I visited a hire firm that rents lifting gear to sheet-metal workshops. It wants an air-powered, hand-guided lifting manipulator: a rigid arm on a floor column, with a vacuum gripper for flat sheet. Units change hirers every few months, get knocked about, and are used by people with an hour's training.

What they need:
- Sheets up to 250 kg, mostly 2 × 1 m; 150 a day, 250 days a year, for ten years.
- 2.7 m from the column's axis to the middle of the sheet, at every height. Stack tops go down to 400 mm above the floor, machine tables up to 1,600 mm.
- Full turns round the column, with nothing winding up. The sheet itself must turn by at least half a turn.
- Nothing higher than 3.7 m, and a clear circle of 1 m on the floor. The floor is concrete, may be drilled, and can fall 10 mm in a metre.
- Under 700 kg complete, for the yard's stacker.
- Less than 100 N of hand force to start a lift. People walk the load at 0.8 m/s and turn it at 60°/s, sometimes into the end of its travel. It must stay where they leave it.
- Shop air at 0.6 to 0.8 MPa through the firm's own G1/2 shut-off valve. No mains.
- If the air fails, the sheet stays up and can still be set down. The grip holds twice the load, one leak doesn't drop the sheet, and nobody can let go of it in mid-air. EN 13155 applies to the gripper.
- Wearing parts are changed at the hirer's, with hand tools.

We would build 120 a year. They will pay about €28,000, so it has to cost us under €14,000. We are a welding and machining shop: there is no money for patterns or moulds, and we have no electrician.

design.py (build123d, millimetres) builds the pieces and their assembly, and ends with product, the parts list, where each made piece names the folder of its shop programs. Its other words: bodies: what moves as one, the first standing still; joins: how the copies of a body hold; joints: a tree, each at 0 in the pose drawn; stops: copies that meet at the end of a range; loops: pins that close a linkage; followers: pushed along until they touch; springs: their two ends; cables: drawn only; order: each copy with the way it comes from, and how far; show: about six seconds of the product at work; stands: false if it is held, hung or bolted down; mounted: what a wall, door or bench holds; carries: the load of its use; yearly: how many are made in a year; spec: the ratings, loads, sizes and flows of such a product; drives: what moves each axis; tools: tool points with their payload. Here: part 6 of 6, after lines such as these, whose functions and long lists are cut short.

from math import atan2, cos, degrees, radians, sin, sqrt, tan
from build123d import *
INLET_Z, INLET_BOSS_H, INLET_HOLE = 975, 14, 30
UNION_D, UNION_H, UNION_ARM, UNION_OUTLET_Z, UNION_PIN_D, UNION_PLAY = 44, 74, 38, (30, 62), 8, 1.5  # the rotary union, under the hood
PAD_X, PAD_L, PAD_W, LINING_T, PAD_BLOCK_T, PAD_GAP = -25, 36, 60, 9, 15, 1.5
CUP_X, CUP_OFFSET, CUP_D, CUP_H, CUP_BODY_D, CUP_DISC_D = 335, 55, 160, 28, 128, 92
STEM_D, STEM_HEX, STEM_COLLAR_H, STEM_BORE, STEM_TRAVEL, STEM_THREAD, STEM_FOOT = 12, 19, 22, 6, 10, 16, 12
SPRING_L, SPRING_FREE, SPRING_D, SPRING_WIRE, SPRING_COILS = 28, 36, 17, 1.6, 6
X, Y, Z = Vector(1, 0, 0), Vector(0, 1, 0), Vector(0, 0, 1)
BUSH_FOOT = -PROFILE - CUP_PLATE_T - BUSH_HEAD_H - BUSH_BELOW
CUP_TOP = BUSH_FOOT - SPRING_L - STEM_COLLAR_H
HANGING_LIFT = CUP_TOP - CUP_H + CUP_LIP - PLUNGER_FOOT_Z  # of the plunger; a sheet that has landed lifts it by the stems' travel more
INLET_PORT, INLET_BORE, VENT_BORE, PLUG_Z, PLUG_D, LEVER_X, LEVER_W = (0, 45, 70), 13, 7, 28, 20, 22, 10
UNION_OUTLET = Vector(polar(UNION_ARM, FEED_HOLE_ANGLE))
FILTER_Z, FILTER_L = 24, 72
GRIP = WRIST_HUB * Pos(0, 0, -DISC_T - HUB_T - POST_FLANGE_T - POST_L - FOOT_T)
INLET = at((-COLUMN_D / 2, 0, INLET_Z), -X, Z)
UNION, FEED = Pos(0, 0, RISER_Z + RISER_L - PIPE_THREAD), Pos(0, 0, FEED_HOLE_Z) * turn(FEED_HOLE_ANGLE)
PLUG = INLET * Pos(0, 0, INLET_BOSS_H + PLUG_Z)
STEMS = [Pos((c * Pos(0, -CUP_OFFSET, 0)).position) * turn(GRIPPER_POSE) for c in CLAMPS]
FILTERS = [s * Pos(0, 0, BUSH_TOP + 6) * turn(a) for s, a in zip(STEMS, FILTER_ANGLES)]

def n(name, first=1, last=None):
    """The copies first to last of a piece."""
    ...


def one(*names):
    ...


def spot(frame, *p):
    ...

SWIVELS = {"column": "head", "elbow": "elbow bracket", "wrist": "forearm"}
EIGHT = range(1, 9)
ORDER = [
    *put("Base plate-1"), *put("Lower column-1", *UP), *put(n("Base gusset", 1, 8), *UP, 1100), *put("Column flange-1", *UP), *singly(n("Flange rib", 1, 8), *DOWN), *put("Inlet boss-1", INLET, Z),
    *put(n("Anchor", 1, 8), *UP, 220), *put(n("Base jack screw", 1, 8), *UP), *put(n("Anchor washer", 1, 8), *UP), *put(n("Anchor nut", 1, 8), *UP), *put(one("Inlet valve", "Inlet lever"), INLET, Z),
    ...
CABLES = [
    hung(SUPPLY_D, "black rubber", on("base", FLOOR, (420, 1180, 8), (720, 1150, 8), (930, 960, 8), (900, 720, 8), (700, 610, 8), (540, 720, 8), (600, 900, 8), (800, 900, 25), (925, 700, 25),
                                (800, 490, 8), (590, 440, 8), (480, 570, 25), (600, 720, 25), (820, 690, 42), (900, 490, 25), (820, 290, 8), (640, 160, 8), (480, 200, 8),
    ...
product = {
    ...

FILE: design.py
    "springs": [{"copy": f"Stem spring-{k}", "from": [f"cup {k}", spot(s, 0, 0, BUSH_FOOT - SPRING_L)], "to": ["gripper", spot(s, 0, 0, BUSH_FOOT)]} for k, s in enumerate(STEMS, 1)],
    # The rod side of the lift cylinder gives 28.3 kN at 0.6 MPa, on a lever of at least 292 mm; a brake cylinder gives 1,870 N. Peaks are at 0.8 MPa.
    # The three swivels are pushed by hand and parked by their brakes. Each caliper floats, so both its linings press with the cylinder's whole force.
    "drives": [{"joint": "lift", "by": one("Cylinder barrel", "Cylinder piston"), "rated": 8200, "peak": 11000, "speed": 15, "brake": True},
               *[{"joint": f"{name} brake", "by": [f"Brake cylinder-{k}", f"Brake piston-{k}"], "rated": 1870, "peak": 2490, "speed": 20} for k, name in enumerate(SWIVELS, 1)]],
    "tools": [{"on": "Under plate-1", "at": spot(GRIP, 0, 0, CUP_TOP - CUP_H), "payload_kg": 250}],  # the sheet hangs on all eight cups
    "cables": CABLES,
    "order": ORDER,
    "show": [{"move": {"elbow": -70, "wrist": 70, "lift": -20}, "seconds": 1.2},
             {"move": {"lift": -22, "plunger": HANGING_LIFT + STEM_TRAVEL, **{f"cup {k}": STEM_TRAVEL for k in EIGHT}}, "seconds": 0.4},
             {"move": {"lift": 22, "plunger": HANGING_LIFT, **{f"cup {k}": 0 for k in EIGHT}}, "seconds": 1.2},
             {"move": {"column": 80, "elbow": -150, "wrist": 160}, "seconds": 1.6},
             {"move": {"lift": -10, **{f"{name} {part}": k * PAD_GAP for name in SWIVELS for k, part in enumerate(("caliper", "brake"), 1)}}, "seconds": 0.8},
             {"move": {"lift": -10.5, "plunger": HANGING_LIFT + STEM_TRAVEL, **{f"cup {k}": STEM_TRAVEL for k in EIGHT}}, "seconds": 0.3},
             {"move": {"plunger": 0, **{f"cup {k}": 0 for k in EIGHT}, **{f"{name} {part}": 0 for name in SWIVELS for part in ("caliper", "brake")}, "lift": 0}, "seconds": 0.4},
             {"move": {"column": 0, "elbow": 0, "wrist": 0}, "seconds": 1.4}],
    "carries": [{"on": n("Cup disc", 1, 8), "newtons": 2450}],
    "stands": False,
    "mounted": one("Base plate") + n("Anchor", 1, 8),
    "spec": {"grams": 620000,
             "mates": [["Inlet boss-1", "G1/2"]],
             "flows": [{"of": "air", "bar": 8, "in": spot(INLET, 0, INLET_PORT[1] - 3, INLET_BOSS_H + INLET_PORT[2]), "out": spot(INLET, 0, 0, INLET_BOSS_H - 9),
                        "open": {"air supply": 0}, "shut": {"air supply": 90}, "bore": 11},
                       {"of": "air", "bar": 8, "in": spot(INLET, 0, 0, INLET_BOSS_H - 9), "out": spot(PLUG, 0, PLUG_D / 2 + 2, 0), "open": {"air supply": 90}, "shut": {"air supply": 0}, "bore": 6},
                       {"of": "air", "bar": 8, "in": spot(INLET, 0, 0, INLET_BOSS_H - 9), "out": spot(UNION, *UNION_OUTLET + Z * (UNION_OUTLET_Z[0] + 3)), "bore": 11},
                       {"of": "air", "bar": 0.85, "in": spot(FILTERS[0], FILTER_L - 3, 0, FILTER_Z), "out": spot(STEMS[0], 0, 0, CUP_TOP - STEM_FOOT + 3), "bore": 3}]},
}
